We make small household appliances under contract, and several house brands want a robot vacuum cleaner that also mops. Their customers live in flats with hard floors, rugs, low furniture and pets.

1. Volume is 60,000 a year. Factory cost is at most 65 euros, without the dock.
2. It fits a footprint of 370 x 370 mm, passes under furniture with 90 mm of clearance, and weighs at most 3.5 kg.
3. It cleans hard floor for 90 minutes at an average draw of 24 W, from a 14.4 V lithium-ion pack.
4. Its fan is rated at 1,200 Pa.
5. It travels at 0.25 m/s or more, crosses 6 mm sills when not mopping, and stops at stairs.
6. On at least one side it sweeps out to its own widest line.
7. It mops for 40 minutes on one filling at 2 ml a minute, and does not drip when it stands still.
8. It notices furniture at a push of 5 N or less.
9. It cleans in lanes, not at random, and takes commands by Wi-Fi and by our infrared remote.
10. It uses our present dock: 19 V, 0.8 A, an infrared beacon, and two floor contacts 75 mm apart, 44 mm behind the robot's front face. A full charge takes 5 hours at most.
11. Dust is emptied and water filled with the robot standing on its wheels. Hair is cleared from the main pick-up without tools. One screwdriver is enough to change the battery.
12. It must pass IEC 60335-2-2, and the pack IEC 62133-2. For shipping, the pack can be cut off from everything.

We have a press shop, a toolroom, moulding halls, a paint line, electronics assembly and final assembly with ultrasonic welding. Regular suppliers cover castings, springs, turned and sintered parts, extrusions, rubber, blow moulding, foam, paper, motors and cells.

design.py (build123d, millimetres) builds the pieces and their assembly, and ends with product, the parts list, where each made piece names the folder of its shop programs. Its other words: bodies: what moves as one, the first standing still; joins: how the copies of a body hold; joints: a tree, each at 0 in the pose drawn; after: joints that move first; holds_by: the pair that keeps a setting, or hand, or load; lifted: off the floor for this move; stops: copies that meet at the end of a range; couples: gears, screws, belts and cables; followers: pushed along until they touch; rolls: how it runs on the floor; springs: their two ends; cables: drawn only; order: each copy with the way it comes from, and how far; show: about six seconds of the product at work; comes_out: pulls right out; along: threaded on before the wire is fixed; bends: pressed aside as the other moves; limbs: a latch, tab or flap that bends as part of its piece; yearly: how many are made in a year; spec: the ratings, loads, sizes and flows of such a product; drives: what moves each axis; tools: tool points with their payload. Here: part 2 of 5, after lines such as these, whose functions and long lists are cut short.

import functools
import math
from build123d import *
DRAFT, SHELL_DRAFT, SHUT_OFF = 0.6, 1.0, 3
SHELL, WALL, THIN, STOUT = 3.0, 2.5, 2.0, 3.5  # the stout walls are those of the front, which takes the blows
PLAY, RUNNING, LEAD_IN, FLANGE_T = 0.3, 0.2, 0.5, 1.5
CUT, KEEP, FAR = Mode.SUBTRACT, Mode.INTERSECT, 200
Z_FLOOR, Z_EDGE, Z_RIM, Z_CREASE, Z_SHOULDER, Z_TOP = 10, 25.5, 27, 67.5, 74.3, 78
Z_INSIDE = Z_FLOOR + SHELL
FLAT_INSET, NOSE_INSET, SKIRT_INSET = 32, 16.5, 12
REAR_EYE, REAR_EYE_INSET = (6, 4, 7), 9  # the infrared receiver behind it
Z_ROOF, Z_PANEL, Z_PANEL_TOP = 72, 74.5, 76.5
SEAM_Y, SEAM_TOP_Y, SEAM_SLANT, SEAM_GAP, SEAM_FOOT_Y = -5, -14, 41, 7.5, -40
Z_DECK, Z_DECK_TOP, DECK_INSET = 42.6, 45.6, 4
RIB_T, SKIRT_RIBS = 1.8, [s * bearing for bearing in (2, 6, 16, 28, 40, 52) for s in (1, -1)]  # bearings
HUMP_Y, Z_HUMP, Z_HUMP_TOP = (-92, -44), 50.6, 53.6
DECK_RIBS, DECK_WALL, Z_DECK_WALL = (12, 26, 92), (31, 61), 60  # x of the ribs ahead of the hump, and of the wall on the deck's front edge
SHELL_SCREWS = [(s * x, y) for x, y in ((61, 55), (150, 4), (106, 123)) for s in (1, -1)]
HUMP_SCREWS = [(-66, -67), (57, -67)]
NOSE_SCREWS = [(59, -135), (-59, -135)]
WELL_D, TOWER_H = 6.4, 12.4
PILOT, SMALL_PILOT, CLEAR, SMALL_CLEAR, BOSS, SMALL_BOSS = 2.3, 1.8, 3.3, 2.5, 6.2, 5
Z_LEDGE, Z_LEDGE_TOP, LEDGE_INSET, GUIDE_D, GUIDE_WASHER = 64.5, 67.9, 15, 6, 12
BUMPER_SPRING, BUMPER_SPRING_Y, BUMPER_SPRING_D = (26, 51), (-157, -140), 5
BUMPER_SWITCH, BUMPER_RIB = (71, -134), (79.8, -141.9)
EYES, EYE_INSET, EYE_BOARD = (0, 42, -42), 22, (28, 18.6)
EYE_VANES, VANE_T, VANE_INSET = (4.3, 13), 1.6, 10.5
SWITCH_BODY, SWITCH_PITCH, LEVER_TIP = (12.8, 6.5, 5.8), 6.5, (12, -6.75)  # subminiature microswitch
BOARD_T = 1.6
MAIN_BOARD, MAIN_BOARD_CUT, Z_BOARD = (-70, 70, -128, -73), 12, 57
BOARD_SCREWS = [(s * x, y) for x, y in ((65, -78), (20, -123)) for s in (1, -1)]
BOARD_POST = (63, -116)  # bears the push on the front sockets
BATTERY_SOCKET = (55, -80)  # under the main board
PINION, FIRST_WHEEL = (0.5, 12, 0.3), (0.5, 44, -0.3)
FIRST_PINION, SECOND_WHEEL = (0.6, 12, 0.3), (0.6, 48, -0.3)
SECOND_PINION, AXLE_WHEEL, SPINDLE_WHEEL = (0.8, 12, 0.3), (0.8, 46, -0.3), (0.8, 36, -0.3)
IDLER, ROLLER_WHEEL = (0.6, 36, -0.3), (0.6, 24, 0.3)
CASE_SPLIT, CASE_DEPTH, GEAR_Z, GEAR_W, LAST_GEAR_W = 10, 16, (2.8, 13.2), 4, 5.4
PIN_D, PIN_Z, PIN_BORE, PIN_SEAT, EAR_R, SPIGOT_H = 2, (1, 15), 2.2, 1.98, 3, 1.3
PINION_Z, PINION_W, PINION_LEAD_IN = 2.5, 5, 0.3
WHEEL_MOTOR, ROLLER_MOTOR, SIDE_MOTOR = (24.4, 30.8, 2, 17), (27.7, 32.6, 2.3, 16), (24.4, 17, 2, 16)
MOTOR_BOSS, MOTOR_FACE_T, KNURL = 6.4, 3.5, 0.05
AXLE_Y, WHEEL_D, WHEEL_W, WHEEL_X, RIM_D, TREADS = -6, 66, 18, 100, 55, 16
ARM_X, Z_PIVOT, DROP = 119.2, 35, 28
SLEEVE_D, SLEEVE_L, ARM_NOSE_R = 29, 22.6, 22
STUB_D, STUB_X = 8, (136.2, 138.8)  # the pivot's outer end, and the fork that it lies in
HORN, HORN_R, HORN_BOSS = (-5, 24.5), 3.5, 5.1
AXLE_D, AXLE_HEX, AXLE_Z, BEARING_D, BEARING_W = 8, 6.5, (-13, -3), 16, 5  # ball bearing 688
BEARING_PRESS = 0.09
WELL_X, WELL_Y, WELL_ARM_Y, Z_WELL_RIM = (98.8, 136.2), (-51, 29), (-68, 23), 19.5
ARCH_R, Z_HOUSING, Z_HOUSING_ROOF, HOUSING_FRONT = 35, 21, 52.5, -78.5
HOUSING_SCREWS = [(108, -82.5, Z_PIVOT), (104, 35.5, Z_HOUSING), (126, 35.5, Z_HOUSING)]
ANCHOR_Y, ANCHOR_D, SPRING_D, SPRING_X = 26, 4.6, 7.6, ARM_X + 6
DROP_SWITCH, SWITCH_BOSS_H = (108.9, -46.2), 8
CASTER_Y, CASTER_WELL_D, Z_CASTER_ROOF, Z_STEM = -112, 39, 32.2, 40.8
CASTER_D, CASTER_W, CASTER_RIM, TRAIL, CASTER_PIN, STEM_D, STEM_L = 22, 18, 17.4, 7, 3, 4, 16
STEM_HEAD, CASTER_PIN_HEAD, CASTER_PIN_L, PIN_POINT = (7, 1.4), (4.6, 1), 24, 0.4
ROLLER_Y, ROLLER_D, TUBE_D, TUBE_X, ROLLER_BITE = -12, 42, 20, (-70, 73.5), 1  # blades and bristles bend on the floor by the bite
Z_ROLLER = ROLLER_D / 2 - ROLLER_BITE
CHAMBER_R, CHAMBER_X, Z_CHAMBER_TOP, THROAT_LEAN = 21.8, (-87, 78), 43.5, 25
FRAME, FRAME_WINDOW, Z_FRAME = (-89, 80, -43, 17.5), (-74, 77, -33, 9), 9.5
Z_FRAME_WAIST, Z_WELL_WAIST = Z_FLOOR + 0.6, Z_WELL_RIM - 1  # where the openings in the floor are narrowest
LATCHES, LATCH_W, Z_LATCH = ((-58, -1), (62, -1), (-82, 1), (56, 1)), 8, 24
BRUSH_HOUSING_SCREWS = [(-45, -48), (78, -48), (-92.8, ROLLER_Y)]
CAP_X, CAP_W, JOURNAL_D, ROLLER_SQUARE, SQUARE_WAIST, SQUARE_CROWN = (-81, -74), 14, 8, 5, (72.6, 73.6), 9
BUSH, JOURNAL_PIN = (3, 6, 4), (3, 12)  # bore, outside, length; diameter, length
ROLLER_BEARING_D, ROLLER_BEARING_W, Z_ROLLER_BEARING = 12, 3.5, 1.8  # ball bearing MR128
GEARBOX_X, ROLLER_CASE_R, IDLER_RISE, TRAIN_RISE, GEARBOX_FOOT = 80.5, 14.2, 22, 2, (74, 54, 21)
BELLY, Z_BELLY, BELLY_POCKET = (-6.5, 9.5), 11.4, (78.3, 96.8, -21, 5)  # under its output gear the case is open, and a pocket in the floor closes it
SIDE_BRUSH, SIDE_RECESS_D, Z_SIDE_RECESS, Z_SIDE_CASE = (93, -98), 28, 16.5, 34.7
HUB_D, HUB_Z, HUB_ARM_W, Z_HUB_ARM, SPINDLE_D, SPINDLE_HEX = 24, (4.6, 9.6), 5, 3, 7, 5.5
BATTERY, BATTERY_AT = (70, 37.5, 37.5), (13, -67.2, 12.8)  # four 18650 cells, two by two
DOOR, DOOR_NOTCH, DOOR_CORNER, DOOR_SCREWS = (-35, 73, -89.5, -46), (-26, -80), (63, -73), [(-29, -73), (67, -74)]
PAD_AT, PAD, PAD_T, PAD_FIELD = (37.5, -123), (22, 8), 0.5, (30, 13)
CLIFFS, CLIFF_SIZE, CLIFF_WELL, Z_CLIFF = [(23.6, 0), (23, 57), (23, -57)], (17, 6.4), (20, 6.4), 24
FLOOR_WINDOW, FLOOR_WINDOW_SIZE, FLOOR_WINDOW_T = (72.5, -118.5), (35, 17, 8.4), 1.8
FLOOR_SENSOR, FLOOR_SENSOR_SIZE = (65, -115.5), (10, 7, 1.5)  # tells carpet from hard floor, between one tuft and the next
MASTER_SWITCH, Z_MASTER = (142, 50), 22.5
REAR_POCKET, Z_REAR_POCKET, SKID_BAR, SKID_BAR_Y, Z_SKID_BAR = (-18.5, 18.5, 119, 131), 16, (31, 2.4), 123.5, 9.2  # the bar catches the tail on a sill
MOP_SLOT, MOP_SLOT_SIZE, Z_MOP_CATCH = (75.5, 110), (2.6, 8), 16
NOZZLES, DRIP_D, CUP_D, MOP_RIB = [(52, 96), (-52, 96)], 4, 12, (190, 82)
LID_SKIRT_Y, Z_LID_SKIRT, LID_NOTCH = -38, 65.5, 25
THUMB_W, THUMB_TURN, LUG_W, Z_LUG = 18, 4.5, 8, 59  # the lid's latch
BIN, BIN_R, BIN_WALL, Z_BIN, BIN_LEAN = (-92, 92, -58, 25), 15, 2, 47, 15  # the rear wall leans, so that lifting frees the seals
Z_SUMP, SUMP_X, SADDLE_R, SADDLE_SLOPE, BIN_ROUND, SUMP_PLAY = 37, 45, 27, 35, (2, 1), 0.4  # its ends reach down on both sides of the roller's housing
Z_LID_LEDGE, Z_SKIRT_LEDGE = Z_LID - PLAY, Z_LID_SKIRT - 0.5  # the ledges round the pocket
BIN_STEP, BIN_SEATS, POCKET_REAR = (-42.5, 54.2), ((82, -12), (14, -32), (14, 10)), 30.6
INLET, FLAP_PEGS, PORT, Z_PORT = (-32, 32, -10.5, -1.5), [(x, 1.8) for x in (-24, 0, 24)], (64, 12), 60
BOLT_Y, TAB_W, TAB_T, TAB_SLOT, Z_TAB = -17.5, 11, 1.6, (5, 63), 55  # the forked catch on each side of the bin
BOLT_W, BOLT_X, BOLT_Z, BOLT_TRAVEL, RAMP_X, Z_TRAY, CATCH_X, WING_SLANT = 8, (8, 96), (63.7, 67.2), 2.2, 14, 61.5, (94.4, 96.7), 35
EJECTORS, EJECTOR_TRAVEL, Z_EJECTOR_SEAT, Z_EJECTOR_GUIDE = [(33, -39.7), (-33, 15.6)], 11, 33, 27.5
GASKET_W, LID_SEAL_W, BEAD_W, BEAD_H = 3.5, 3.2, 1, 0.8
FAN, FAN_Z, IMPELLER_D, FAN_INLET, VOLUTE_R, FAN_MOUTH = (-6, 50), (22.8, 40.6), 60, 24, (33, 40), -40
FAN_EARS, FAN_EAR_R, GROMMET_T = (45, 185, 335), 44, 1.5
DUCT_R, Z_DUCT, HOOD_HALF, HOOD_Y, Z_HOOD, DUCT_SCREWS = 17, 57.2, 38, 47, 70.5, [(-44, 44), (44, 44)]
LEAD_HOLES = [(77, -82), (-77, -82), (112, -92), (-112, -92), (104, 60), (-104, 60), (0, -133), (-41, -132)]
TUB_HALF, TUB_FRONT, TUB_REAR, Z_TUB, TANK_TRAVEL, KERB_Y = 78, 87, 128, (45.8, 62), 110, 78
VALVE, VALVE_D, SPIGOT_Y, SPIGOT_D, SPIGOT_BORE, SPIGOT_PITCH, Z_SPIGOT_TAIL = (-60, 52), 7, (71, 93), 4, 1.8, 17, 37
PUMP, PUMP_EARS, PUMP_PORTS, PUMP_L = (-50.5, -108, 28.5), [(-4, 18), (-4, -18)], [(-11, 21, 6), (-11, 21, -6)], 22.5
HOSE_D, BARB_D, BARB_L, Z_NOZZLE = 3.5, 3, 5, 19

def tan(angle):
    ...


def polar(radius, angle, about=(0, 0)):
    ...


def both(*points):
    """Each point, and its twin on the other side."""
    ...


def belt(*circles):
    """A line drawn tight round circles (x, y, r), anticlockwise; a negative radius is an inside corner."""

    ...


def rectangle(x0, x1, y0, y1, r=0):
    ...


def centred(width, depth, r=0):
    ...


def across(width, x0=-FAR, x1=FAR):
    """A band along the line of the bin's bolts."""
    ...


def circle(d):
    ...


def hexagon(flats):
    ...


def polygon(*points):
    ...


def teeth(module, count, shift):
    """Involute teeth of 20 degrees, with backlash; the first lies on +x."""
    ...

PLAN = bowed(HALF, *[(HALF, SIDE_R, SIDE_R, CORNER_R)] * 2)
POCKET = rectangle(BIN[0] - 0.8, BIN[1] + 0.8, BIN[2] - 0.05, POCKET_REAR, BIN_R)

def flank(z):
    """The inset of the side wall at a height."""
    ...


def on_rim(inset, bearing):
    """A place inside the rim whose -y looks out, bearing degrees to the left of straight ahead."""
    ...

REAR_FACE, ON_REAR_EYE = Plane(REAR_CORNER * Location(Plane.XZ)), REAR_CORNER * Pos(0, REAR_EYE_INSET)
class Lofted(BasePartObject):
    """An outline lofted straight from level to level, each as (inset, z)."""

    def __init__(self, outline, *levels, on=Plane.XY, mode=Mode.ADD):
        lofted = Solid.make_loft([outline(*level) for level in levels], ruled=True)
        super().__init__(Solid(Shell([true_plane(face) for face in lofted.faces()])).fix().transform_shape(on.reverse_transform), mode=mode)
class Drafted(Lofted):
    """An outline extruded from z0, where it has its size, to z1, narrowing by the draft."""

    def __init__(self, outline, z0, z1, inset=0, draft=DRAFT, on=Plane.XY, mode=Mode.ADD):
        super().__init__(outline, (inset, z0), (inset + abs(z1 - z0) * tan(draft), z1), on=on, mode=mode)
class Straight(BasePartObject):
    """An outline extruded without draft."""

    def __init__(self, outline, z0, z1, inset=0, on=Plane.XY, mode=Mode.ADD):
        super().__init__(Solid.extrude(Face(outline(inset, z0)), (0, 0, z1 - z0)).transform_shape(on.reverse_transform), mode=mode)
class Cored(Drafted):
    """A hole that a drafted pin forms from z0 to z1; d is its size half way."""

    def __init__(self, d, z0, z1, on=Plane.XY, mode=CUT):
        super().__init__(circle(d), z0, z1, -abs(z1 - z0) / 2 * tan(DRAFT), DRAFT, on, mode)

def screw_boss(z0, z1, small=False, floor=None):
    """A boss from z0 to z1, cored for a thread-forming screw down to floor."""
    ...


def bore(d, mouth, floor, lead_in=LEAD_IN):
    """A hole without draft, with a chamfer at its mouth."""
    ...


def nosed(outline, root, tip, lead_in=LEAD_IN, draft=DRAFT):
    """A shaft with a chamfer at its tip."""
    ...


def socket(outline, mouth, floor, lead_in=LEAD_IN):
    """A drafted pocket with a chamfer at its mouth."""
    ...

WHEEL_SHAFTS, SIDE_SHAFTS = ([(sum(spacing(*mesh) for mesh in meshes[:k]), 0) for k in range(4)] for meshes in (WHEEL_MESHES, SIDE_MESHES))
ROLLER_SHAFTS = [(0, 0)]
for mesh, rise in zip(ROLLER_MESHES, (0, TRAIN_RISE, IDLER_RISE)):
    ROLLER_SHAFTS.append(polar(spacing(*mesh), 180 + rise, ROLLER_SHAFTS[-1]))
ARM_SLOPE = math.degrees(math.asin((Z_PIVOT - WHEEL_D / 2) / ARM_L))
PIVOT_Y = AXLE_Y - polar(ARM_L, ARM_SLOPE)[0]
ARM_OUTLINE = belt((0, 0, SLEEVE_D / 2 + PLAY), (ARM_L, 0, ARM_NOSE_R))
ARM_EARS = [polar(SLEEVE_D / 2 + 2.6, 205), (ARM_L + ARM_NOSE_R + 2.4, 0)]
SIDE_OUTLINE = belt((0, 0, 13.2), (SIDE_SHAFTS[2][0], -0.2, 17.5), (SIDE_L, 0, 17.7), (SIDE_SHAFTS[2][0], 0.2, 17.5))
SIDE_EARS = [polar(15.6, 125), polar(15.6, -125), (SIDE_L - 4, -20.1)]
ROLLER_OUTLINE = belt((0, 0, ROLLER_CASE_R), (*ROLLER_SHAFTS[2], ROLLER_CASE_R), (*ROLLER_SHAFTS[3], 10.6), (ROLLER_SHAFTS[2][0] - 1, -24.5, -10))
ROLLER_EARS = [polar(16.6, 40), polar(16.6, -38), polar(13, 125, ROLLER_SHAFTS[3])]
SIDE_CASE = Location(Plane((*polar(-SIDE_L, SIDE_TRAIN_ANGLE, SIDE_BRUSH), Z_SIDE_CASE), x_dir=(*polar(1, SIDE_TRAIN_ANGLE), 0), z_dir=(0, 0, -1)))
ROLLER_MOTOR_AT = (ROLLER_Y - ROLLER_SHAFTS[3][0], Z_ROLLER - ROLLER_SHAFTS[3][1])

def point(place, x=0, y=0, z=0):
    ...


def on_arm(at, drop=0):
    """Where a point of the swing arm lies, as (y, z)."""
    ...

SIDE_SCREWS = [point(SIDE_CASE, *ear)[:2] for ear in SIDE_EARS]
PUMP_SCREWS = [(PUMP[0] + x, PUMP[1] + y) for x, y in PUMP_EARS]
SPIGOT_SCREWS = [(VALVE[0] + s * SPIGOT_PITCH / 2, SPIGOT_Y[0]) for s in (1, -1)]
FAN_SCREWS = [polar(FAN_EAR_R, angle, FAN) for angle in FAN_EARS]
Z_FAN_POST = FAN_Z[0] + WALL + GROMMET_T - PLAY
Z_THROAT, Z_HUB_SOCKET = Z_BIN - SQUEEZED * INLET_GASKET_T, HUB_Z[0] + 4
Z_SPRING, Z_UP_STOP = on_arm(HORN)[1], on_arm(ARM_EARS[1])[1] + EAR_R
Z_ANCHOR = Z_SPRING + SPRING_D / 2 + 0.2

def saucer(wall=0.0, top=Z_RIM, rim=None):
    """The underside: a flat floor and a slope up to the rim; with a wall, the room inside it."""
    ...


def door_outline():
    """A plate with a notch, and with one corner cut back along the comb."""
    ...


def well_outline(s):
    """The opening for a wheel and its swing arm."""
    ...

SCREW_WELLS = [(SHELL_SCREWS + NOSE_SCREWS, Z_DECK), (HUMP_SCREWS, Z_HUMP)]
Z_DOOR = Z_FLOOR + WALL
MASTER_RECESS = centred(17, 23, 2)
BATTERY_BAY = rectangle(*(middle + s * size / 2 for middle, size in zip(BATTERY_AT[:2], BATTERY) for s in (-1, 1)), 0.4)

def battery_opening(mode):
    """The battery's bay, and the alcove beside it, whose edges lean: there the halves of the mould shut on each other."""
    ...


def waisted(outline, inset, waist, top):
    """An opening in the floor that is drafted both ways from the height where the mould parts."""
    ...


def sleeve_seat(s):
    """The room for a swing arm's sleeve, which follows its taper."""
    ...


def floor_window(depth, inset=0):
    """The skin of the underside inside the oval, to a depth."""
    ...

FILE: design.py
def make_bottom_cover():
    low, z_side_ear = Z_FLOOR - 5, Z_SIDE_CASE - CASE_SPLIT - THIN
    with BuildPart() as cover:
        add(saucer())
        Straight(PLAN, Z_RIM, Z_RIM + 2.5, inset=flank(Z_RIM) + SHELL + PLAY)
        with BuildPart(mode=CUT):
            add(saucer(SHELL, Z_RIM + 3, 3.9))
            with BuildPart(mode=CUT):  # the stout floor ahead of the roller
                Straight(rectangle(-FAR, FAR, -FAR, SEAM_FOOT_Y - 1), low, Z_RIM + 3)
                add(saucer(STOUT, Z_RIM + 3, 3.9), mode=CUT)
        with BuildPart():  # the wall behind the bumper
            Straight(PLAN, Z_FLOOR + 8.5, Z_DECK, inset=NOSE_INSET - 0.5)
            Drafted(PLAN, Z_DECK, Z_FLOOR, inset=NOSE_INSET + 2.9, mode=CUT)
            with Locations(*(on_rim(*place) for place in CLIFFS)):
                Drafted(centred(*CLIFF_SIZE), Z_CLIFF, Z_DECK + 1, inset=-1.3, draft=-DRAFT, mode=CUT)
            Drafted(rectangle(-FAR, FAR, HOUSING_FRONT - 8, FAR), Z_DECK, Z_FLOOR, mode=CUT)
            with Locations(*both(BUMPER_SWITCH)):
                Drafted(centred(SWITCH_PITCH + SMALL_BOSS + 2, 24), Z_DECK_TOP - SWITCH_BOSS_H - 0.5, Z_DECK + 1, draft=-DRAFT, mode=CUT)
        with BuildPart(mode=CUT):  # the bumper's skirt takes the place of the rim at the front
            Drafted(rectangle(-FAR, FAR, -FAR, SEAM_FOOT_Y), low, Z_DECK + 0.5, draft=-DRAFT)
            Drafted(PLAN, low, Z_DECK + 1, inset=NOSE_INSET - 0.3, mode=CUT)
        with BuildPart():  # all that stands on the inside
            for places, top in SCREW_WELLS:
                with Locations(*places):
                    Drafted(circle(WELL_D + 3.4), top, low, draft=-DRAFT)
            with Locations((0, CASTER_Y)):
                Drafted(circle(CASTER_WELL_D + 2 * STOUT), Z_FLOOR, Z_CASTER_ROOF + STOUT)
                with PolarLocations(0, 2):  # flats leave room for the mould's steel beside the battery's bay and the front cliff sensor
                    Drafted(rectangle(-CASTER_W, CASTER_W, CASTER_WELL_D / 2 + RIB_T, CASTER_WELL_D), Z_FLOOR, Z_STEM, draft=-DRAFT, mode=CUT)
                Drafted(circle(STEM_D + 5), Z_CASTER_ROOF, Z_STEM)
                with PolarLocations(0, 2, 45, 180):
                    Drafted(centred(CASTER_WELL_D + STOUT, RIB_T), Z_CASTER_ROOF, Z_STEM - 1)
            with Locations(SIDE_BRUSH):
                Drafted(circle(SIDE_RECESS_D + 2 * THIN), Z_FLOOR, Z_SIDE_RECESS + THIN)
            Drafted(door_outline(), Z_FLOOR, Z_DOOR + THIN, inset=-THIN)
            Drafted(BATTERY_BAY, Z_FLOOR, Z_DECK - 1, inset=-3.1)
            Drafted(rectangle(*REAR_POCKET, 2), Z_FLOOR, Z_REAR_POCKET + THIN, inset=-THIN)
            with Locations(*both(MOP_SLOT)):
                Drafted(centred(*MOP_SLOT_SIZE, 0.3), Z_FLOOR, Z_MOP_CATCH, inset=-THIN)
            with Locations(MASTER_SWITCH):
                Drafted(MASTER_RECESS, Z_FLOOR, Z_MASTER + THIN, inset=-THIN)
            with Locations(*(on_rim(*place) for place in CLIFFS)):
                Drafted(centred(*CLIFF_WELL, 1), Z_FLOOR, Z_CLIFF, inset=-2.3)
            with Locations(*NOZZLES):
                Drafted(circle(BARB_D + 4), Z_NOZZLE, low, draft=-DRAFT)
            with Locations(*PUMP_SCREWS):
                Drafted(circle(SMALL_BOSS), PUMP[2] - THIN, low, draft=-DRAFT)
            for s in (1, -1):
                Drafted(well_outline(s), Z_FLOOR, Z_WELL_RIM, inset=-THIN)
                Drafted(rectangle(s * (WELL_X[1] - 1), s * (WELL_X[1] + SHELL), SEAM_FOOT_Y + 3, -1), Z_FLOOR, Z_HOUSING)  # the wheel housing's outer wall stands on this
                for x, y in ((WELL_X[0] - THIN, PIVOT_Y + 17), (ARM_X - 2.6, WELL_Y[0] - 1)):  # saddles for the arm's sleeve
                    Drafted(rectangle(s * x, s * (x + 2.1), HOUSING_FRONT, y), Z_FLOOR, Z_PIVOT - 0.2)
                with Locations((0, PIVOT_Y)):  # the fork for its stub
                    Drafted(rectangle(s * STUB_X[0], s * STUB_X[1], -STUB_D - 1, STUB_D + 1), Z_PIVOT + STUB_D / 2, low, draft=-DRAFT)
            with Locations(*DOOR_SCREWS):
                Drafted(circle(11.4), Z_FLOOR, Z_DOOR + 2 * THIN)
                Drafted(circle(SMALL_BOSS + 0.2), Z_FLOOR, Z_DOOR + 9)
            with Locations(*SIDE_SCREWS):
                Drafted(circle(SMALL_BOSS), Z_FLOOR, z_side_ear)
            for x, y, z in BOTTOM_BOSSES:
                with Locations((x, y)):
                    Drafted(circle(BOSS), z, low, draft=-DRAFT)
            with Locations(*FAN_SCREWS):
                Drafted(circle(SMALL_BOSS), Z_FAN_POST, low, draft=-DRAFT)
                with PolarLocations(0, 2, 0, 180):
                    Drafted(centred(9.4, 1.6), FAN_Z[0] - GROMMET_T, low, draft=-DRAFT)
            for x, way in LATCHES:
                y = FRAME[3 if way > 0 else 2]
                Drafted(rectangle(x - LATCH_W / 2, x + LATCH_W / 2, y - way, y + way * THIN), Z_FLOOR, Z_LATCH)
            add(saucer(SHELL / 2, Z_TOP, 3), mode=KEEP)
        with BuildPart(mode=CUT):
            for places, top in SCREW_WELLS:
                with Locations(*places):
                    Drafted(circle(WELL_D), top - WALL, low, draft=-DRAFT)
                    Straight(circle(CLEAR), top - WALL, top)
            with Locations((0, CASTER_Y)):
                Drafted(circle(CASTER_WELL_D), low, Z_CASTER_ROOF)
                Cored(STEM_D + 0.3, Z_CASTER_ROOF, Z_STEM, mode=Mode.ADD)
            with Locations(SIDE_BRUSH):
                Drafted(circle(SIDE_RECESS_D), low, Z_SIDE_RECESS)
                Straight(circle(SPINDLE_D + 4.6), Z_SIDE_RECESS, Z_SIDE_RECESS + THIN)
            Straight(door_outline(), low, Z_DOOR, inset=-0.3)
            battery_opening(Mode.ADD)
            waisted(rectangle(*FRAME, 4), -0.15, Z_FRAME_WAIST, Z_LATCH + 1)
            for s in (1, -1):
                waisted(well_outline(s), 0.1, Z_WELL_WAIST, Z_PIVOT)
            with Locations(*DOOR_SCREWS):
                Straight(circle(8.2), low, Z_DOOR + THIN)
                Cored(SMALL_PILOT, Z_DOOR + THIN, Z_DOOR + 9, mode=Mode.ADD)
            Drafted(rectangle(*REAR_POCKET, 2), low, Z_REAR_POCKET)
            with Locations(*both(MOP_SLOT)):
                Drafted(centred(*MOP_SLOT_SIZE), Z_MOP_CATCH, low, draft=-DRAFT)
            with Locations(MASTER_SWITCH):
                Drafted(MASTER_RECESS, low, Z_MASTER)
                Straight(centred(12.8, 19.1), Z_MASTER, Z_MASTER + THIN)  # cut-out for a 21 x 15 rocker switch
            with Locations(*(on_rim(*place) for place in CLIFFS)):
                Straight(centred(*CLIFF_SIZE, 1), Z_CLIFF, Z_CLIFF - THIN)
                Drafted(centred(*CLIFF_WELL, 1), Z_CLIFF - THIN, low, draft=-2)
            add(floor_window(FLOOR_WINDOW_T + 0.05, -0.15))
            with Locations(FLOOR_SENSOR):
                Straight(centred(*FLOOR_SENSOR_SIZE), low, Z_INSIDE + 1)
            with Locations(*NOZZLES):
                Straight(circle(1.2), Z_FLOOR, Z_NOZZLE)
                Straight(circle(BARB_D - 0.09), Z_NOZZLE - BARB_L - PLAY, Z_NOZZLE)
            with Locations(*PUMP_SCREWS):
                Cored(SMALL_PILOT, PUMP[2] - THIN, Z_INSIDE + 2, mode=Mode.ADD)
            with Locations(*both(PAD_AT)):
                with Locations(*both((PAD[0] / 2 - 0.2, 0))):
                    Straight(centred(1.6, PAD[1] + 0.3), low, Z_INSIDE + 2)
            Drafted(rectangle(*BELLY_POCKET), Z_INSIDE + 1, Z_BELLY - 0.2)
            Straight(rectangle(GEARBOX_X - 0.7, BELLY_POCKET[1] - 0.1, ROLLER_Y, ROLLER_MOTOR_AT[0]), Z_INSIDE + 1, Z_INSIDE - 0.6)
            for s in (1, -1):
                with Locations((0, PIVOT_Y, Z_PIVOT)):
                    Straight(belt((0, 0, (STUB_D + RUNNING) / 2), (0, STUB_D, STUB_D / 2 + LEAD_IN)), s * (STUB_X[0] - 1), s * (STUB_X[1] + 1), on=Plane.YZ)
            with Locations(*SIDE_SCREWS):
                Cored(SMALL_PILOT, z_side_ear, z_side_ear - 7.7, mode=Mode.ADD)
            for x, y, z in BOTTOM_BOSSES:
                with Locations((x, y)):
                    Cored(PILOT, z, Z_INSIDE - 0.7 if y > WELL_ARM_Y[0] else Z_INSIDE + 2, mode=Mode.ADD)
            with Locations(*FAN_SCREWS):
                Cored(SMALL_PILOT - 0.05, Z_FAN_POST, Z_INSIDE, mode=Mode.ADD)
        for s in (1, -1):
            sleeve_seat(s)
        with BuildPart():  # the bar in the rear pocket, with a round edge and round ends
            length, thick = SKID_BAR
            Straight(belt((SKID_BAR_Y, Z_SKID_BAR + thick / 2, thick / 2), (SKID_BAR_Y, Z_REAR_POCKET + 0.5, thick / 2 + 0.1)), -length, length, on=Plane.YZ)
            Straight(belt(*both((length / 2 - 4, Z_SKID_BAR + 3.7, 4))[::-1], *both((length / 2, Z_REAR_POCKET + 0.5, 0.3))), 0, -FAR, on=Plane.XZ, mode=KEEP)
        with BuildPart(mode=CUT):  # the line round each charging pad
            with Locations(*both(PAD_AT)):
                Straight(centred(*PAD_FIELD, 1.5), low, Z_FLOOR + 0.5)
                Straight(centred(*PAD_FIELD, 1.5), low, Z_FLOOR + 0.5, inset=1, mode=CUT)
    return cover.part


BOTTOM_BOSSES = both(*HOUSING_SCREWS) + [(*p, Z_ROLLER) for p in BRUSH_HOUSING_SCREWS] + [GEARBOX_FOOT]


def make_floor_window():
    with BuildPart() as window:
        add(floor_window(FLOOR_WINDOW_T))
        add(saucer(), mode=KEEP)
    return window.part


def make_battery_door():
    bx, by, bz = BATTERY_AT
    with BuildPart() as door:
        Straight(door_outline(), Z_FLOOR, Z_DOOR)
        with Locations(*DOOR_SCREWS):
            Straight(circle(7.8), Z_DOOR, Z_DOOR + THIN)
            Straight(circle(4.8), Z_FLOOR, Z_DOOR, mode=CUT)
            Straight(circle(SMALL_CLEAR), Z_FLOOR, Z_DOOR + THIN, mode=CUT)
        with Locations((bx, by)):
            with GridLocations(22, 1, 3, 1):
                Straight(centred(1.2, BATTERY[1] - 2), Z_DOOR, bz)
    return door.part


def hump_room(mode):
    """The room under the hump, for the battery and the wheel motors."""
    Drafted(rectangle(-WELL_X[0] + 1.5, WELL_X[0] - 1.5, HUMP_Y[0] + SHELL, HUMP_Y[1] - SHELL), Z_HUMP, Z_DECK, draft=-SHUT_OFF, mode=mode)


def catch_slots(mode):
    """The slots under the two bridges that the bin's bolts catch."""
    for s in (1, -1):
        Drafted(across(TAB_W + 4 * PLAY, s * (CATCH_X[0] + 0.1), s * (WELL_X[0] - THIN)), BOLT_Z[1] + 0.05, Z_DECK - THIN, draft=-SHUT_OFF, mode=mode)


def make_chassis():
    """The deck over the drives, with the bin's pocket, troughs, catches and ejector wells, the hump over the battery, the eyes' vanes and the tank's guides."""
    top, (hump_front, hump_rear), edge = Z_PANEL - STOUT - PLAY, HUMP_Y, WELL_X[0] - WALL
    (spring_x, spring_z), eyes = BUMPER_SPRING, [on_rim(EYE_INSET, bearing) for bearing in EYES]
    with BuildPart() as chassis:
        Straight(PLAN, Z_DECK, Z_DECK_TOP, inset=DECK_INSET)
        Straight(rectangle(-FAR, FAR, -FAR, -4), Z_DECK, Z_DECK_TOP, mode=CUT)
        Straight(PLAN, Z_DECK, Z_DECK_TOP, inset=NOSE_INSET)
        with Locations(*both(BUMPER_SWITCH)):
            Straight(centred(16, 8, 1.5), Z_DECK, Z_DECK_TOP)
        for s in (1, -1):
            Straight(polygon(*[(s * x, y) for x, y in ((edge, -80), (FAR, -80), (FAR, -4), (136, -4), (136, 32), (edge, 32))]), Z_DECK, Z_DECK_TOP, mode=CUT)
        Drafted(rectangle(-edge + 0.5, edge - 0.5, hump_front, hump_rear), Z_DECK, Z_HUMP_TOP)
        with BuildPart():  # the wall behind the bumper goes on above the deck, between each spring and its switch
            Drafted(PLAN, Z_DECK_TOP, Z_DECK_WALL, inset=NOSE_INSET)
            Drafted(PLAN, Z_DECK_TOP, Z_LEDGE, inset=NOSE_INSET + SHELL, draft=-DRAFT, mode=CUT)
            with BuildPart(mode=KEEP):
                for s in (1, -1):
                    Drafted(rectangle(s * DECK_WALL[0], s * DECK_WALL[1], -FAR, 0), Z_DECK_TOP, Z_LEDGE)
        with BuildPart():  # ribs lead the bumper's blows into the hump
            with Locations(*both(*[(x, 0) for x in DECK_RIBS])):
                Drafted(rectangle(-RIB_T / 2, RIB_T / 2, -FAR, hump_front + 1), Z_DECK_TOP, Z_HUMP_TOP)
            Drafted(PLAN, Z_DECK_TOP, Z_BOARD, inset=EYE_INSET + 2, mode=KEEP)
        with BuildPart():  # the pocket, with gaps for the bolts, the lid's latch and the duct
            Drafted(POCKET, top, Z_DECK_TOP, inset=-WALL, draft=-DRAFT)
            Drafted(POCKET, top, Z_DECK_TOP, draft=SHELL_DRAFT, mode=CUT)
            Drafted(rectangle(-FAR, FAR, -FAR, LID_SKIRT_Y + 3), top, Z_SKIRT_LEDGE - THIN - PLAY, mode=CUT)
            for gap in (across(TAB_W + 3), rectangle(-THUMB_W / 2 - 2, THUMB_W / 2 + 2, -FAR, 0), rectangle(-HOOD_HALF - 0.6, HOOD_HALF + 0.6, 0, FAR)):
                Drafted(gap, top, Z_DECK_TOP, mode=CUT)
        for s in (1, -1):
            Drafted(across(TAB_W + 9, s * CATCH_X[0], s * CATCH_X[1]), Z_DECK, top)
            lead_in = polygon(*[(s * x, z) for x, z in ((CATCH_X[0] - 0.5, top - 3.4), (CATCH_X[1] - 0.6, top), (CATCH_X[0] - 0.5, top))])
            Straight(lead_in, -BOLT_Y - TAB_W / 2 - 1, -BOLT_Y + TAB_W / 2 + 1, on=Plane.XZ, mode=CUT)
        for wall, z, mode in ((-SUMP_PLAY - THIN, Z_DECK + 0.5, Mode.ADD), (-SUMP_PLAY, Z_DECK_TOP + 0.1, CUT)):  # the troughs for the bin's deep ends
            with BuildPart(mode=mode):
                add(bin_hull(wall))
                Straight(centred(2 * FAR, 2 * FAR), z, Z_TOP, mode=CUT)
        catch_slots(CUT)
        hump_room(CUT)
        Straight(rectangle(*INLET), Z_DECK, Z_DECK_TOP, inset=-GASKET_W - 0.8, mode=CUT)
        Straight(rectangle(CHAMBER_X[0] - SHELL, CHAMBER_X[1] + SHELL, ROLLER_Y - 9, ROLLER_Y + 9), Z_DECK, Z_CHAMBER_TOP + 0.1, mode=CUT)
        with Locations(*both(*BIN_SEATS)):
            Straight(circle(4), Z_DECK_TOP, Z_BIN)
        with BuildPart():
            for places, z in ((SHELL_SCREWS, Z_DECK_TOP), (HUMP_SCREWS, Z_HUMP_TOP)):
                with Locations(*places):
                    Drafted(circle(BOSS + 0.8), z, z + TOWER_H)
            with Locations(*NOSE_SCREWS):
                Drafted(circle(BOSS), Z_DECK_TOP, Z_DECK + 8.5)
            for x, y in BOARD_SCREWS:
                with Locations((x, y)):
                    Drafted(circle(SMALL_BOSS + 0.2), Z_HUMP_TOP if y > hump_front else Z_DECK_TOP, Z_BOARD)
            with Locations(*both(BOARD_POST)):
                Drafted(centred(5, THIN), Z_DECK_TOP, Z_BOARD)
            with Locations(*DUCT_SCREWS):
                Straight(circle(SMALL_BOSS), Z_DECK, Z_DECK - 2)
            with Locations(*SPIGOT_SCREWS):
                Drafted(circle(SMALL_BOSS), Z_DECK_TOP, VALVE[1] - WALL)
            with Locations(*SWITCH_SCREWS):
                Drafted(circle(SMALL_BOSS), Z_DECK, Z_DECK_TOP - SWITCH_BOSS_H)
            with Locations(*(ON_REAR_EYE * Pos(s * (REAR_EYE[0] / 2 + 0.9), 0) for s in (1, -1))):  # cheeks for the rear receiver
                Drafted(centred(1.6, REAR_EYE[1]), Z_DECK, Z_DECK - 5)
            with Locations(*EJECTORS):
                Drafted(circle(STEM_HEAD[0] + 4.4), Z_DECK, Z_EJECTOR_SEAT - THIN)
                Drafted(circle(STEM_D + 3.8), Z_EJECTOR_SEAT - THIN, Z_EJECTOR_GUIDE)
            Drafted(rectangle(-TUB_HALF - 1, TUB_HALF + 1, KERB_Y, KERB_Y + THIN), Z_DECK_TOP, Z_DECK_TOP + 3)  # with the guides, it keeps a spilt drop from the duct and the leads
            for s in (1, -1):
                Drafted(rectangle(s * (TUB_HALF + PLAY), s * (TUB_HALF + PLAY + THIN), KERB_Y - 1, 143), Z_DECK_TOP, Z_TUB[1] - 4)
                Drafted(rectangle(s * (TUB_HALF - 10), s * (TUB_HALF + 1), TUB_FRONT - THIN + 0.1, TUB_FRONT + 0.1), Z_DECK_TOP, Z_DECK_TOP + 3)
                Drafted(rectangle(s * spring_x - 4, s * spring_x + 4, BUMPER_SPRING_Y[1] - 0.05, BUMPER_SPRING_Y[1] + WALL), Z_DECK_TOP, spring_z + 4)
                with Locations((s * spring_x, BUMPER_SPRING_Y[1], spring_z)):
                    Drafted(circle(3.4), -0.5, 4, draft=3, on=Plane.XZ)
            with Locations(*eyes):  # the vanes shade the wall sensor from its own emitter, and give the dock's receiver a bearing
                Straight(rectangle(-EYE_VANES[1] - 1, EYE_VANES[1] + 1, VANE_INSET - EYE_INSET, 0), Z_DECK, Z_DECK_TOP)
                with Locations(*both((EYE_BOARD[0] / 2, BOARD_T / 2))):
                    Drafted(centred(4, BOARD_T + 3.6), Z_DECK_TOP, Z_DECK_TOP + 12)
                with Locations(*both(*[(x, 0) for x in EYE_VANES])):
                    Drafted(rectangle(-VANE_T / 2, VANE_T / 2, VANE_INSET - EYE_INSET, -0.2), Z_DECK_TOP, Z_LEDGE - 1)
        with BuildPart(mode=CUT):
            for places, d, z0, z1 in ((SHELL_SCREWS, CLEAR, Z_DECK, Z_DECK_TOP + TOWER_H), (HUMP_SCREWS, CLEAR, Z_HUMP, Z_HUMP_TOP + TOWER_H), (NOSE_SCREWS, PILOT, Z_DECK, Z_DECK + 8.5),
                                      (BOARD_SCREWS, SMALL_PILOT - 0.1, Z_BOARD, Z_DECK), (DUCT_SCREWS, SMALL_PILOT, Z_DECK_TOP, Z_DECK - 2), (SPIGOT_SCREWS, SMALL_PILOT, VALVE[1] - WALL, Z_DECK),
                                      (SWITCH_SCREWS, SMALL_PILOT, Z_DECK_TOP, Z_DECK_TOP - SWITCH_BOSS_H), (EJECTORS, STEM_D + PLAY, Z_EJECTOR_SEAT, Z_EJECTOR_GUIDE),
                                      (EJECTORS, STEM_HEAD[0] + 0.7, Z_DECK_TOP, Z_EJECTOR_SEAT)):
                with Locations(*places):
                    Cored(d, z0, z1, mode=Mode.ADD)
            with Locations(BATTERY_SOCKET):
                Straight(centred(10, 13, 1.5), Z_HUMP, Z_HUMP_TOP)
            for place, d in ((FAN, FAN_INLET + 2), (point(SIDE_CASE)[:2], SIDE_MOTOR[0] + 2), ((VALVE[0], SPIGOT_Y[0]), SPIGOT_D + 4)):
                with Locations(place):
                    Straight(circle(d), Z_DECK, Z_DECK_TOP)
            with Locations(*LEAD_HOLES):
                Straight(centred(13, 8, 3), Z_DECK, Z_HUMP_TOP)
            with Locations(*both((spring_x, BUMPER_SPRING_Y[1]))):
                Straight(rectangle(-2.2, 2.2, -4.6, 0.05), Z_DECK, Z_DECK_TOP)
            with Locations(*eyes):
                Drafted(rectangle(-EYE_BOARD[0] / 2, EYE_BOARD[0] / 2, 0, BOARD_T), Z_DECK_TOP, top, inset=-0.1, draft=-DRAFT)
    return chassis.part


SWITCH_SCREWS = both(*[(BUMPER_SWITCH[0] + s * SWITCH_PITCH / 2, BUMPER_SWITCH[1] + 1.25) for s in (1, -1)])


# ======== Gears and their cases


def dished(gear, z_face, z_web, hub):
    """Cores out a wheel between its hub and its rim."""
    module, count, shift = gear
    with BuildPart() as dish:
        Straight(circle(module * (count + 2 * shift - 2.5) - 3.2), z_face, z_web)
        Straight(circle(hub), z_face, z_web, mode=CUT)
    add(dish.part, mode=CUT)


def pinion(shaft):
    with BuildPart() as gear:
        Straight(teeth(*PINION), 0, PINION_W)
        Lofted(circle(shaft), (-PINION_LEAD_IN, PINION_W), (0, PINION_W - PINION_LEAD_IN), (0, 0), mode=CUT)
    return gear.part


def make_pinion():
    return pinion(WHEEL_MOTOR[2])


def make_roller_pinion():
    return pinion(ROLLER_MOTOR[2])


def compound_gear(wheel, small, z_wheel, z_small):
    way = math.copysign(1, z_small - z_wheel)
    with BuildPart() as gear:
        Straight(teeth(*wheel), z_wheel, z_wheel + way * GEAR_W)
        Straight(teeth(*small), z_wheel + way * GEAR_W, z_small)
        dished(wheel, z_wheel, z_wheel + way * THIN, 6)
        Straight(circle(PIN_BORE), *GEAR_Z, mode=CUT)
    return gear.part


def make_first_gear():
    return compound_gear(FIRST_WHEEL, FIRST_PINION, *GEAR_Z)


def make_second_gear():
    return compound_gear(SECOND_WHEEL, SECOND_PINION, *GEAR_Z[::-1])


def make_idler_gear():
    with BuildPart() as gear:
        Straight(teeth(*IDLER), GEAR_Z[1] - LAST_GEAR_W, GEAR_Z[1])
        Straight(circle(4.8), GEAR_Z[0], GEAR_Z[1])
        dished(IDLER, GEAR_Z[1] - LAST_GEAR_W, GEAR_Z[1] - LAST_GEAR_W + 3, 6)
        Straight(circle(PIN_BORE), *GEAR_Z, mode=CUT)
    return gear.part

OUTPUT_Z = (GEAR_Z[0], GEAR_Z[0] + 5.6)


def make_axle_gear():
    with BuildPart() as gear:
        Straight(teeth(*AXLE_WHEEL), *OUTPUT_Z)
        dished(AXLE_WHEEL, OUTPUT_Z[1], OUTPUT_Z[0] + WALL, AXLE_D + 2)
        Straight(circle(AXLE_D + 2.4), AXLE_Z[1] + BEARING_W, OUTPUT_Z[0])
        nosed(circle(AXLE_D - 0.02), OUTPUT_Z[0], AXLE_Z[1], PLAY, draft=0)
        nosed(hexagon(AXLE_HEX), AXLE_Z[1] + PLAY, AXLE_Z[0] + PLAY, PLAY)
        Drafted(circle(AXLE_D + 2), OUTPUT_Z[1], GEAR_Z[1])  # runs against the cover, and so keeps the bearing on its shoulder
        nosed(circle(AXLE_D - 0.75), GEAR_Z[1], CASE_DEPTH, PLAY, draft=0)
        Drafted(circle(4), CASE_DEPTH, AXLE_Z[1] + 1, mode=CUT)
        Cored(PILOT, AXLE_Z[0], AXLE_Z[1] + 1)
    return gear.part


SPINDLE_END = Z_SIDE_CASE - Z_HUB_SOCKET


def make_brush_spindle():
    shoulder = SPINDLE_END - 5.5
    with BuildPart() as gear:
        Straight(teeth(*SPINDLE_WHEEL), *OUTPUT_Z)
        dished(SPINDLE_WHEEL, OUTPUT_Z[1], OUTPUT_Z[0] + WALL, SPINDLE_D + 0.6)
        nosed(circle(SPINDLE_D), OUTPUT_Z[0], 0, PLAY, draft=0)
        Drafted(circle(SPINDLE_D + 0.6), OUTPUT_Z[1], GEAR_Z[1])
        Drafted(circle(SPINDLE_D - 0.5), GEAR_Z[1], shoulder)
        nosed(hexagon(SPINDLE_HEX - 0.2), shoulder, SPINDLE_END, PLAY)
        Drafted(circle(3.4), 0, shoulder - 2, mode=CUT)
        Cored(SMALL_PILOT, SPINDLE_END, shoulder - 2)
    return gear.part


ROLLER_SQUARE_Z = (CHAMBER_X[1] - GEARBOX_X - 7.7, CHAMBER_X[1] - GEARBOX_X - 0.7)
Z_COVER_BUSH = PIN_Z[1] - BUSH[2]
Z_GEAR_JOURNAL = PIN_Z[1] - RUNNING - JOURNAL_PIN[1]


def make_roller_gear():
    """It runs in a ball bearing, and on a steel pin in the cover's bush. Its square is crowned, so that the roller can be tilted off it."""
    z_teeth, (z_tip, z_square), z_waist = GEAR_Z[1] - LAST_GEAR_W, ROLLER_SQUARE_Z, SQUARE_WAIST[0] - GEARBOX_X
    crown, z_face = (z_waist - z_tip - LEAD_IN) * tan(SQUARE_CROWN), Z_COVER_BUSH - RUNNING
    with BuildPart() as gear:
        Straight(teeth(*ROLLER_WHEEL), z_teeth, GEAR_Z[1])
        Straight(circle(BUSH[1] + 4), GEAR_Z[1], z_face - LEAD_IN, mode=CUT)
        Straight(circle(BUSH[1] - 0.4), z_teeth, z_face)
        Drafted(circle(AXLE_D + 1.4), z_teeth, Z_ROLLER_BEARING + ROLLER_BEARING_W, draft=3)
        Lofted(circle(AXLE_D - 0.02), (0, z_teeth), (0, Z_ROLLER_BEARING + ROLLER_BEARING_W / 2), (0.05, Z_ROLLER_BEARING), (0.2, z_square))  # the bearing's seat, and the taper that leads it on
        Lofted(centred(ROLLER_SQUARE, ROLLER_SQUARE), (-0.05, z_square), (0, z_waist), (crown, z_tip + LEAD_IN), (crown + LEAD_IN, z_tip))
        bore(JOURNAL_PIN[0] - 0.09, z_face, Z_GEAR_JOURNAL, PLAY)
        Drafted(circle(2), z_tip, Z_GEAR_JOURNAL - THIN, mode=CUT)
    return gear.part


def case_body(outline, shafts, ears, motor, ear_hole, radius=0):
    """The deep half of a gear case: the motor's seat, the bosses that the pins are pressed into, the ears and the rebate for the cover."""
    Drafted(outline, CASE_SPLIT, 0)
    with Locations(*ears):
        Drafted(circle(2 * EAR_R), CASE_SPLIT, 0)
    room = Drafted(outline, CASE_SPLIT, THIN, inset=THIN, mode=Mode.PRIVATE).solid()
    add(room.fillet(radius, room.edges().group_by(Axis.Z)[0]) if radius else room, mode=CUT)
    Straight(outline, CASE_SPLIT, CASE_SPLIT - SPIGOT_H - 0.1, inset=THIN / 2, mode=CUT)
    with Locations(*shafts[1:3]):
        Straight(circle(4.6), THIN, GEAR_Z[0] - 0.2)
        bore(PIN_SEAT, GEAR_Z[0] - 0.2, PIN_Z[0], PLAY)
    with Locations(*ears):
        Cored(ear_hole, CASE_SPLIT, 0)
    Straight(circle(MOTOR_BOSS + 0.1), 0, THIN, mode=CUT)
    with GridLocations(1, motor[3], 1, 2):
        Straight(circle(2.7), 0, THIN, mode=CUT)


def case_cover(outline, shafts, ears, seat, mouth=GEAR_Z[1] + 0.2, floor=CASE_DEPTH):
    """The shallow half of a gear case. Its spigot finds the other half, and chamfers lead the pins and the output shaft in."""
    Drafted(outline, CASE_SPLIT, CASE_DEPTH)
    with Locations(*ears):
        Straight(circle(2 * EAR_R), CASE_SPLIT, CASE_SPLIT + THIN)
    Lofted(outline, (THIN / 2 + 0.05, CASE_SPLIT), (THIN / 2 + 0.06, CASE_SPLIT - SPIGOT_H + LEAD_IN), (THIN / 2 + 0.35, CASE_SPLIT - SPIGOT_H))
    Drafted(outline, CASE_SPLIT - SPIGOT_H, CASE_DEPTH - THIN, inset=THIN, mode=CUT)
    with Locations(*shafts[1:3]):
        Straight(circle(4.6), CASE_DEPTH - THIN, GEAR_Z[1] + 0.2)
        bore(PIN_D + 0.04, GEAR_Z[1] + 0.2, PIN_Z[1] + 0.1)
    with Locations(shafts[3]):
        Straight(circle(seat + 3), CASE_DEPTH - THIN, mouth)
        bore(seat, mouth, floor, PLAY)
    with Locations(*ears):
        Straight(circle(SMALL_CLEAR), CASE_SPLIT, CASE_DEPTH, mode=CUT)


HORN_WEB = belt((-1, SLEEVE_D / 2 - 4, 5.5), (*HORN, HORN_R))


def make_left_arm_case():
    with BuildPart() as case:
        Straight(HORN_WEB, 0, THIN)
        with Locations(HORN):
            screw_boss(THIN, CASE_SPLIT, small=True)
        case_body(ARM_OUTLINE, WHEEL_SHAFTS, ARM_EARS, WHEEL_MOTOR, SMALL_PILOT, THIN / 2)
        with BuildPart():  # the motor's sleeve is the arm's pivot
            Drafted(circle(SLEEVE_D - 0.2), 0, -SLEEVE_L, draft=0.5)
            Drafted(circle(WHEEL_MOTOR[0] + 0.1), 0, -SLEEVE_L, draft=-0.5, mode=CUT)
        with Locations(WHEEL_SHAFTS[3]):
            Drafted(circle(BEARING_D + 4), 0, AXLE_Z[1] - 1.5)
            bore(BEARING_D - BEARING_PRESS, THIN, AXLE_Z[1])
            Straight(circle(BEARING_D - 2.6), AXLE_Z[1] - 2, 0, mode=CUT)
    return case.part


def make_left_arm_cover():
    with BuildPart() as cover:
        Straight(HORN_WEB, CASE_SPLIT, CASE_SPLIT + THIN)
        case_cover(ARM_OUTLINE, WHEEL_SHAFTS, ARM_EARS + [HORN], AXLE_D - 0.5)
        nosed(circle(STUB_D), CASE_DEPTH, STUB_X[1] + LEAD_IN - ARM_X)  # the spring pulls between this stub and the sleeve
        Drafted(circle(STUB_D - 2 * THIN), STUB_X[1] + LEAD_IN - ARM_X, CASE_DEPTH, mode=CUT)
    return cover.part


def other_hand(part, about):
    with BuildPart() as twin:
        add(part)
        mirror(about=about, mode=Mode.REPLACE)
    return twin.part


def make_right_arm_case():
    return other_hand(make_left_arm_case(), Plane.XZ)


def make_right_arm_cover():
    return other_hand(make_left_arm_cover(), Plane.XZ)


def make_side_gear_case():
    with BuildPart() as case:
        case_body(SIDE_OUTLINE, SIDE_SHAFTS, SIDE_EARS, SIDE_MOTOR, SMALL_CLEAR)
        with Locations(SIDE_SHAFTS[3]):
            Straight(circle(SPINDLE_D + 3), THIN, GEAR_Z[0] - 0.2)
            bore(SPINDLE_D + 0.25, GEAR_Z[0] - 0.2, 0, PLAY)
    return case.part


def make_side_gear_cover():
    with BuildPart() as cover:
        case_cover(SIDE_OUTLINE, SIDE_SHAFTS, SIDE_EARS, SPINDLE_D - 0.25)
    return cover.part


def belly(rim, floor, mode):
    """The gap in the wall under the roller's gear."""
    with Locations(ROLLER_SHAFTS[3]):
        Drafted(rectangle(*BELLY, -FAR, -BUSH[1] + 1), rim, floor, draft=SHUT_OFF, mode=mode)


def open_belly(rim, floor, back):
    """Takes that wall away, and trims the back to clear the bottom cover."""
    belly(rim, floor, CUT)
    with Locations(ROLLER_SHAFTS[3]):
        Straight(rectangle(-FAR, FAR, -FAR, Z_BELLY - Z_ROLLER), floor, back, mode=CUT)


CASE_FOOT = tuple(a - b for a, b in zip(GEARBOX_FOOT, (GEARBOX_X, *ROLLER_MOTOR_AT)))
FOOT_WEB = belt((10, CASE_FOOT[2] + 1, 3), (CASE_FOOT[1] + 3.5, CASE_FOOT[2] + 1, 2), (10, CASE_FOOT[2] + 8, 3))


def make_roller_gear_case():
    x, y, z = CASE_FOOT
    with BuildPart() as case:
        Straight(FOOT_WEB, 0, THIN)
        case_body(ROLLER_OUTLINE, ROLLER_SHAFTS, ROLLER_EARS, ROLLER_MOTOR, SMALL_PILOT)
        open_belly(CASE_SPLIT, THIN, 0)
        with Locations(ROLLER_SHAFTS[3]):
            Drafted(circle(ROLLER_BEARING_D + 4), THIN, Z_ROLLER_BEARING + ROLLER_BEARING_W)
            Drafted(circle(AXLE_D + 4), 0, CHAMBER_X[1] - GEARBOX_X)
            bore(ROLLER_BEARING_D - BEARING_PRESS, Z_ROLLER_BEARING + ROLLER_BEARING_W, Z_ROLLER_BEARING)
            Straight(circle(ROLLER_BEARING_D - 1.4), Z_ROLLER_BEARING, Z_ROLLER_BEARING - LEAD_IN, mode=CUT)
            Drafted(circle(AXLE_D + 0.6), Z_ROLLER_BEARING, -5, mode=CUT)
        Drafted(rectangle(y - 4.5, y + 4.5, z - 0.06, z + WALL + 0.06), 0, x - 3.5, draft=0.5)
        Drafted(rectangle(y - CLEAR / 2, y + CLEAR / 2, z - 1, z + 4), x + CLEAR / 2, x - 5, draft=-DRAFT, mode=CUT)
    return case.part


def make_roller_gear_cover():
    with BuildPart() as cover:
        case_cover(ROLLER_OUTLINE, ROLLER_SHAFTS, ROLLER_EARS, BUSH[1] - 0.06, Z_COVER_BUSH, PIN_Z[1])
        open_belly(CASE_SPLIT - SPIGOT_H, CASE_DEPTH - THIN, CASE_DEPTH)
    return cover.part


# ======== Drive wheels


WHEEL_Z = (WHEEL_X - ARM_X, WHEEL_X + WHEEL_W - ARM_X)


def make_wheel_hub():
    back, lip = WHEEL_Z
    with BuildPart() as hub:
        Drafted(circle(RIM_D), lip, back)
        with PolarLocations(RIM_D / 2, TREADS // 2):  # keys for the tyre
            Drafted(centred(1.8, 2), lip, back + 3)
        Drafted(circle(RIM_D - 2 * SHELL), lip, back + SHELL, mode=CUT)
        with PolarLocations(0, 6):
            Drafted(rectangle(4, RIM_D / 2 - 1, -1, 1), back + SHELL, AXLE_Z[1] - 4)
        Drafted(circle(AXLE_D + 2.4), AXLE_Z[1], back, draft=-DRAFT)
        socket(hexagon(AXLE_HEX + 0.06), AXLE_Z[1], AXLE_Z[0])
        Drafted(circle(6.4), back, AXLE_Z[0] - THIN, mode=CUT)
        Straight(circle(CLEAR), back, AXLE_Z[1], mode=CUT)
    return hub.part


def make_tyre():
    back, lip = WHEEL_Z
    middle, pitch, r = (back + lip) / 2, 360 / TREADS, WHEEL_D / 2
    with BuildPart() as tyre:
        for edge, turn in ((back, 0), (lip, pitch / 2)):  # two rows of blocks, half a pitch apart
            with BuildPart():
                Drafted(circle(WHEEL_D), middle, edge, draft=0.5)
                with PolarLocations(r, TREADS, turn - 90 + ARM_SLOPE + pitch / 4):
                    Drafted(centred(4, 4.6), middle, edge, draft=-DRAFT, mode=CUT)
        add(make_wheel_hub(), mode=CUT)
        Straight(circle(RIM_D - THIN), back, lip, mode=CUT)
    return tyre.part


def housing_profile(wall):
    """The wheel housing from the side: an arch over the tyre and a box over the pivot."""
    z, r, front, roof = WHEEL_D / 2, ARCH_R + wall, HOUSING_FRONT + THIN - wall, Z_HOUSING_ROOF - THIN + wall
    low = Z_HOUSING - (not wall)
    knee = polar(r, 180 - math.degrees(math.asin((roof - z) / r)), (AXLE_Y, z))
    with BuildSketch(Plane.YZ) as profile:
        with BuildLine():
            Polyline(knee, (front + 0.4, roof), (front, low), (AXLE_Y + r + 0.15, low), polar(r, 1, (AXLE_Y, z)))
            ThreePointArc(polar(r, 1, (AXLE_Y, z)), (AXLE_Y, z + r), knee)
        make_face()
    return profile.sketch


# The halves of the housing's mould shut on each other in the planes of these faces, which therefore lean. Each is an outline and its level.
STOP_Y, Z_STOP = on_arm(HORN, DROP)
OPEN_SIDE = (rectangle(0, ARM_X - 0.1, -FAR, FAR), Z_HOUSING)
CHEEK_FRONT = (rectangle(0, FAR, AXLE_Y + ARM_NOSE_R + 1.2, FAR), Z_UP_STOP)
SEAT_PAD = (rectangle(WELL_X[0] - THIN - 0.8, WELL_X[0] + 0.5, PIVOT_Y - 16, PIVOT_Y + 17), Z_PIVOT)
STOP_SIDES = (rectangle(0, FAR, STOP_Y + HORN_R + 0.01 - (Z_STOP - Z_PIVOT) * tan(SHUT_OFF), PIVOT_Y + 18.4), Z_PIVOT)
SADDLE_STEP = (rectangle(0, FAR, -FAR, PIVOT_Y + 18), Z_HOUSING)


def make_left_wheel_housing():
    inner, outer, rear = WELL_X[0] - THIN, ARM_X - 0.4, AXLE_Y + ARCH_R + THIN
    with BuildPart() as housing:
        extrude(housing_profile(THIN), FAR, dir=(1, 0, 0))
        Drafted(rectangle(inner, FAR, -FAR, FAR), Z_HOUSING, Z_TOP, mode=KEEP)
        Drafted(*OPEN_SIDE, Z_TOP, draft=SHUT_OFF, mode=KEEP)
        Drafted(*SEAT_PAD, Z_HOUSING_ROOF, draft=SHUT_OFF)
        Drafted(rectangle(outer - 3, ARM_X + CASE_DEPTH + 2.6, PIVOT_Y + 16, rear + 0.15), Z_HOUSING, Z_UP_STOP + WALL)
        with BuildPart():  # the cheek that ties the spring's post to the arch
            extrude(housing_profile(THIN), FAR, dir=(1, 0, 0))
            Drafted(rectangle(outer - 4, ARM_X + THIN, 0, FAR), Z_UP_STOP + 1, Z_TOP, mode=KEEP)
            Drafted(*CHEEK_FRONT, Z_TOP, draft=SHUT_OFF, mode=KEEP)
        with BuildPart(mode=CUT):
            extrude(housing_profile(0), FAR, dir=(1, 0, 0))
            Drafted(rectangle(inner + THIN, ARM_X + 0.01, -FAR, FAR), Z_HOUSING - 1, Z_TOP, mode=KEEP)
        Drafted(rectangle(outer - 5, ARM_X + CASE_DEPTH + 0.45, -FAR, rear - THIN + 0.14), Z_HOUSING - 1, Z_UP_STOP, mode=CUT)
        Straight(rectangle(outer - 1, ARM_X + CASE_DEPTH + 0.25, PIVOT_Y + 10, AXLE_Y + ARM_NOSE_R + 0.8), Z_UP_STOP, Z_UP_STOP + WALL, mode=CUT)
        with BuildPart():  # the wall that caps the sleeve
            Drafted(rectangle(outer - 3, ARM_X, HOUSING_FRONT + 1, PIVOT_Y + 19), Z_HOUSING_ROOF - 1, Z_PIVOT)
            Drafted(*OPEN_SIDE, Z_TOP, draft=SHUT_OFF, mode=KEEP)
        with BuildPart():  # the down stop, on its rib
            Drafted(rectangle(outer - 3.2, outer - 0.6, -FAR, 0), Z_HOUSING_ROOF, Z_STOP + 2)
            Drafted(rectangle(outer - 2.2, outer, -FAR, 0), Z_STOP, Z_PIVOT)
            Straight(rectangle(outer - 1, ARM_X + THIN, -FAR, 0), Z_STOP - 1, Z_STOP + 2)
            Drafted(*STOP_SIDES, Z_TOP, draft=SHUT_OFF, mode=KEEP)
        Drafted(*SADDLE_STEP, Z_PIVOT, draft=SHUT_OFF, mode=CUT)
        sleeve_seat(1)
        Drafted(rectangle(ARM_X + CASE_DEPTH + 0.3, ARM_X + CASE_DEPTH + 2.4, AXLE_Y - 10, rear - 0.1), Z_UP_STOP + WALL, Z_DECK - 0.6)
        with Locations(DROP_SWITCH):
            with Locations(*both((SWITCH_PITCH / 2, 1.25))):
                screw_boss(Z_HOUSING_ROOF, Z_HOUSING_ROOF - SWITCH_BOSS_H, small=True)
        with Locations((SPRING_X, ANCHOR_Y)):
            Drafted(rectangle(-5.6, 3.7, -3.7, 3.7, 1.5), Z_UP_STOP + WALL, Z_SPRING - SPRING_D / 2 - PLAY)
            Lofted(rectangle(2, 10.5, -1, 1), (0, Z_UP_STOP + WALL), (0.1, Z_UP_STOP + WALL + 8))
            Drafted(circle(ANCHOR_D), Z_SPRING - 6, Z_ANCHOR, draft=0.5, inset=-0.05)
            Drafted(circle(3.6), Z_UP_STOP, Z_ANCHOR - 11, mode=CUT)
            Cored(SMALL_PILOT, Z_ANCHOR, Z_ANCHOR - 11)
        for x, y, z in HOUSING_SCREWS:
            with Locations((x, y)):
                Straight(rectangle(-3.6, 3.6, -3.6, 5.5, 1.5) if y < 0 else rectangle(-5.2, 5.2, -5.5, 3.6, 1), z, z + WALL)
                Straight(circle(CLEAR), z, z + WALL, mode=CUT)
        for x, y, z in HOUSING_SCREWS[1:]:  # gussets on the rear feet
            with BuildPart():
                Straight(polygon((y - 5.5, z + 1), (y + 2.4, z + 1), (y + 2.4, z + WALL), (y - 5.5, z + 13)), x - 5, x + 5, on=Plane.YZ)
                Drafted(rectangle(x - 4.9, x + 4.9, 0, FAR), z, Z_DECK, mode=KEEP)
                Drafted(rectangle(x - 3.1, x + 3.1, 0, FAR), z, Z_DECK, draft=-DRAFT, mode=CUT)
    return housing.part


def make_right_wheel_housing():
    return other_hand(make_left_wheel_housing(), Plane.YZ)


# ======== Caster


FORK_D, Z_FORK, Z_FORK_RIM, CHEEK_X = CASTER_WELL_D - 2.4, Z_CASTER_ROOF - 5, Z_FLOOR + 7.5, CASTER_W / 2 + 0.4


def make_caster_fork():
    z_axle, d = CASTER_D / 2, FORK_D
    with BuildPart() as fork:
        Drafted(circle(d), Z_FORK_RIM, Z_FORK + 2.2)
        Drafted(circle(d - 3.6), Z_FORK_RIM, Z_FORK, mode=CUT)
        with BuildPart():
            Straight(belt((-8, Z_FORK + 1, 2), (TRAIL, z_axle, 4), (TRAIL + 3, Z_FORK + 1, 2)), -CHEEK_X - 3, CHEEK_X + 3, on=Plane.YZ)
            Drafted(centred(2 * CHEEK_X + 5.4, FAR), Z_FORK + 1, 0, mode=KEEP)
            Drafted(centred(2 * CHEEK_X, FAR), 0, Z_FORK + 1, mode=CUT)
        Drafted(circle(STEM_D + 4.6), Z_FORK, Z_CASTER_ROOF)
        Straight(circle(STEM_D + 4.6), Z_FORK, Z_STEM - STEM_L)
        Straight(circle(STEM_D - 0.09), 0, Z_CASTER_ROOF, mode=CUT)
        with Locations((0, TRAIL, z_axle)):
            Straight(circle(CASTER_PIN - 0.09), -FAR, FAR, on=Plane.YZ, mode=CUT)
    return fork.part


def make_caster_roller():
    hub, half, web, r = CASTER_W / 2, CASTER_RIM / 2, 1.1, CASTER_D / 2
    with BuildPart() as roller:
        with BuildSketch(Plane.XZ):
            with BuildLine():
                ThreePointArc((r - 2.2, -half), (r, 0), (r - 2.2, half))
                Polyline((r - 2.2, half), (r - 3.6, half), (r - 3.8, web), (3.4, web), (3.2, hub), (CASTER_PIN / 2 + 0.2, hub), (CASTER_PIN / 2 + 0.1, 0), (CASTER_PIN / 2 + 0.2, -hub),
                         (3.2, -hub), (3.4, -web), (r - 3.8, -web), (r - 3.6, -half), (r - 2.2, -half))
            make_face()
        revolve(axis=Axis.Z)
    return roller.part


def headed_pin(d, length, head):
    """A pointed pin that hangs from the underside of its head, z = 0."""
    with BuildPart() as pin:
        Cylinder(d / 2, length, align=(Align.CENTER, Align.CENTER, Align.MAX))
        Cylinder(head[0] / 2, head[1], align=(Align.CENTER, Align.CENTER, Align.MIN))
        chamfer(pin.edges().sort_by(Axis.Z)[0], PIN_POINT)
    return pin.part


def make_caster_stem():
    """Knurled where it is pressed into the fork."""
    return headed_pin(STEM_D, STEM_L, STEM_HEAD)


def make_caster_axle():
    """Knurled under its head, where it is pressed into the fork."""
    return headed_pin(CASTER_PIN, CASTER_PIN_L, CASTER_PIN_HEAD)


# ======== Roller brush. The roller's pieces lie along z, which is the product's x.


def drive_slot(mode):
    """The slot in the housing's end wall that drops over the gear case's boss."""
    with Locations((0, ROLLER_Y)):
        Straight(belt((0, 0, AXLE_D / 2 + 2.8), (0, Z_ROLLER, AXLE_D / 2 + 2.1)), CHAMBER_X[1] - 2, CHAMBER_X[1] + 3, on=Plane.YZ, mode=mode)
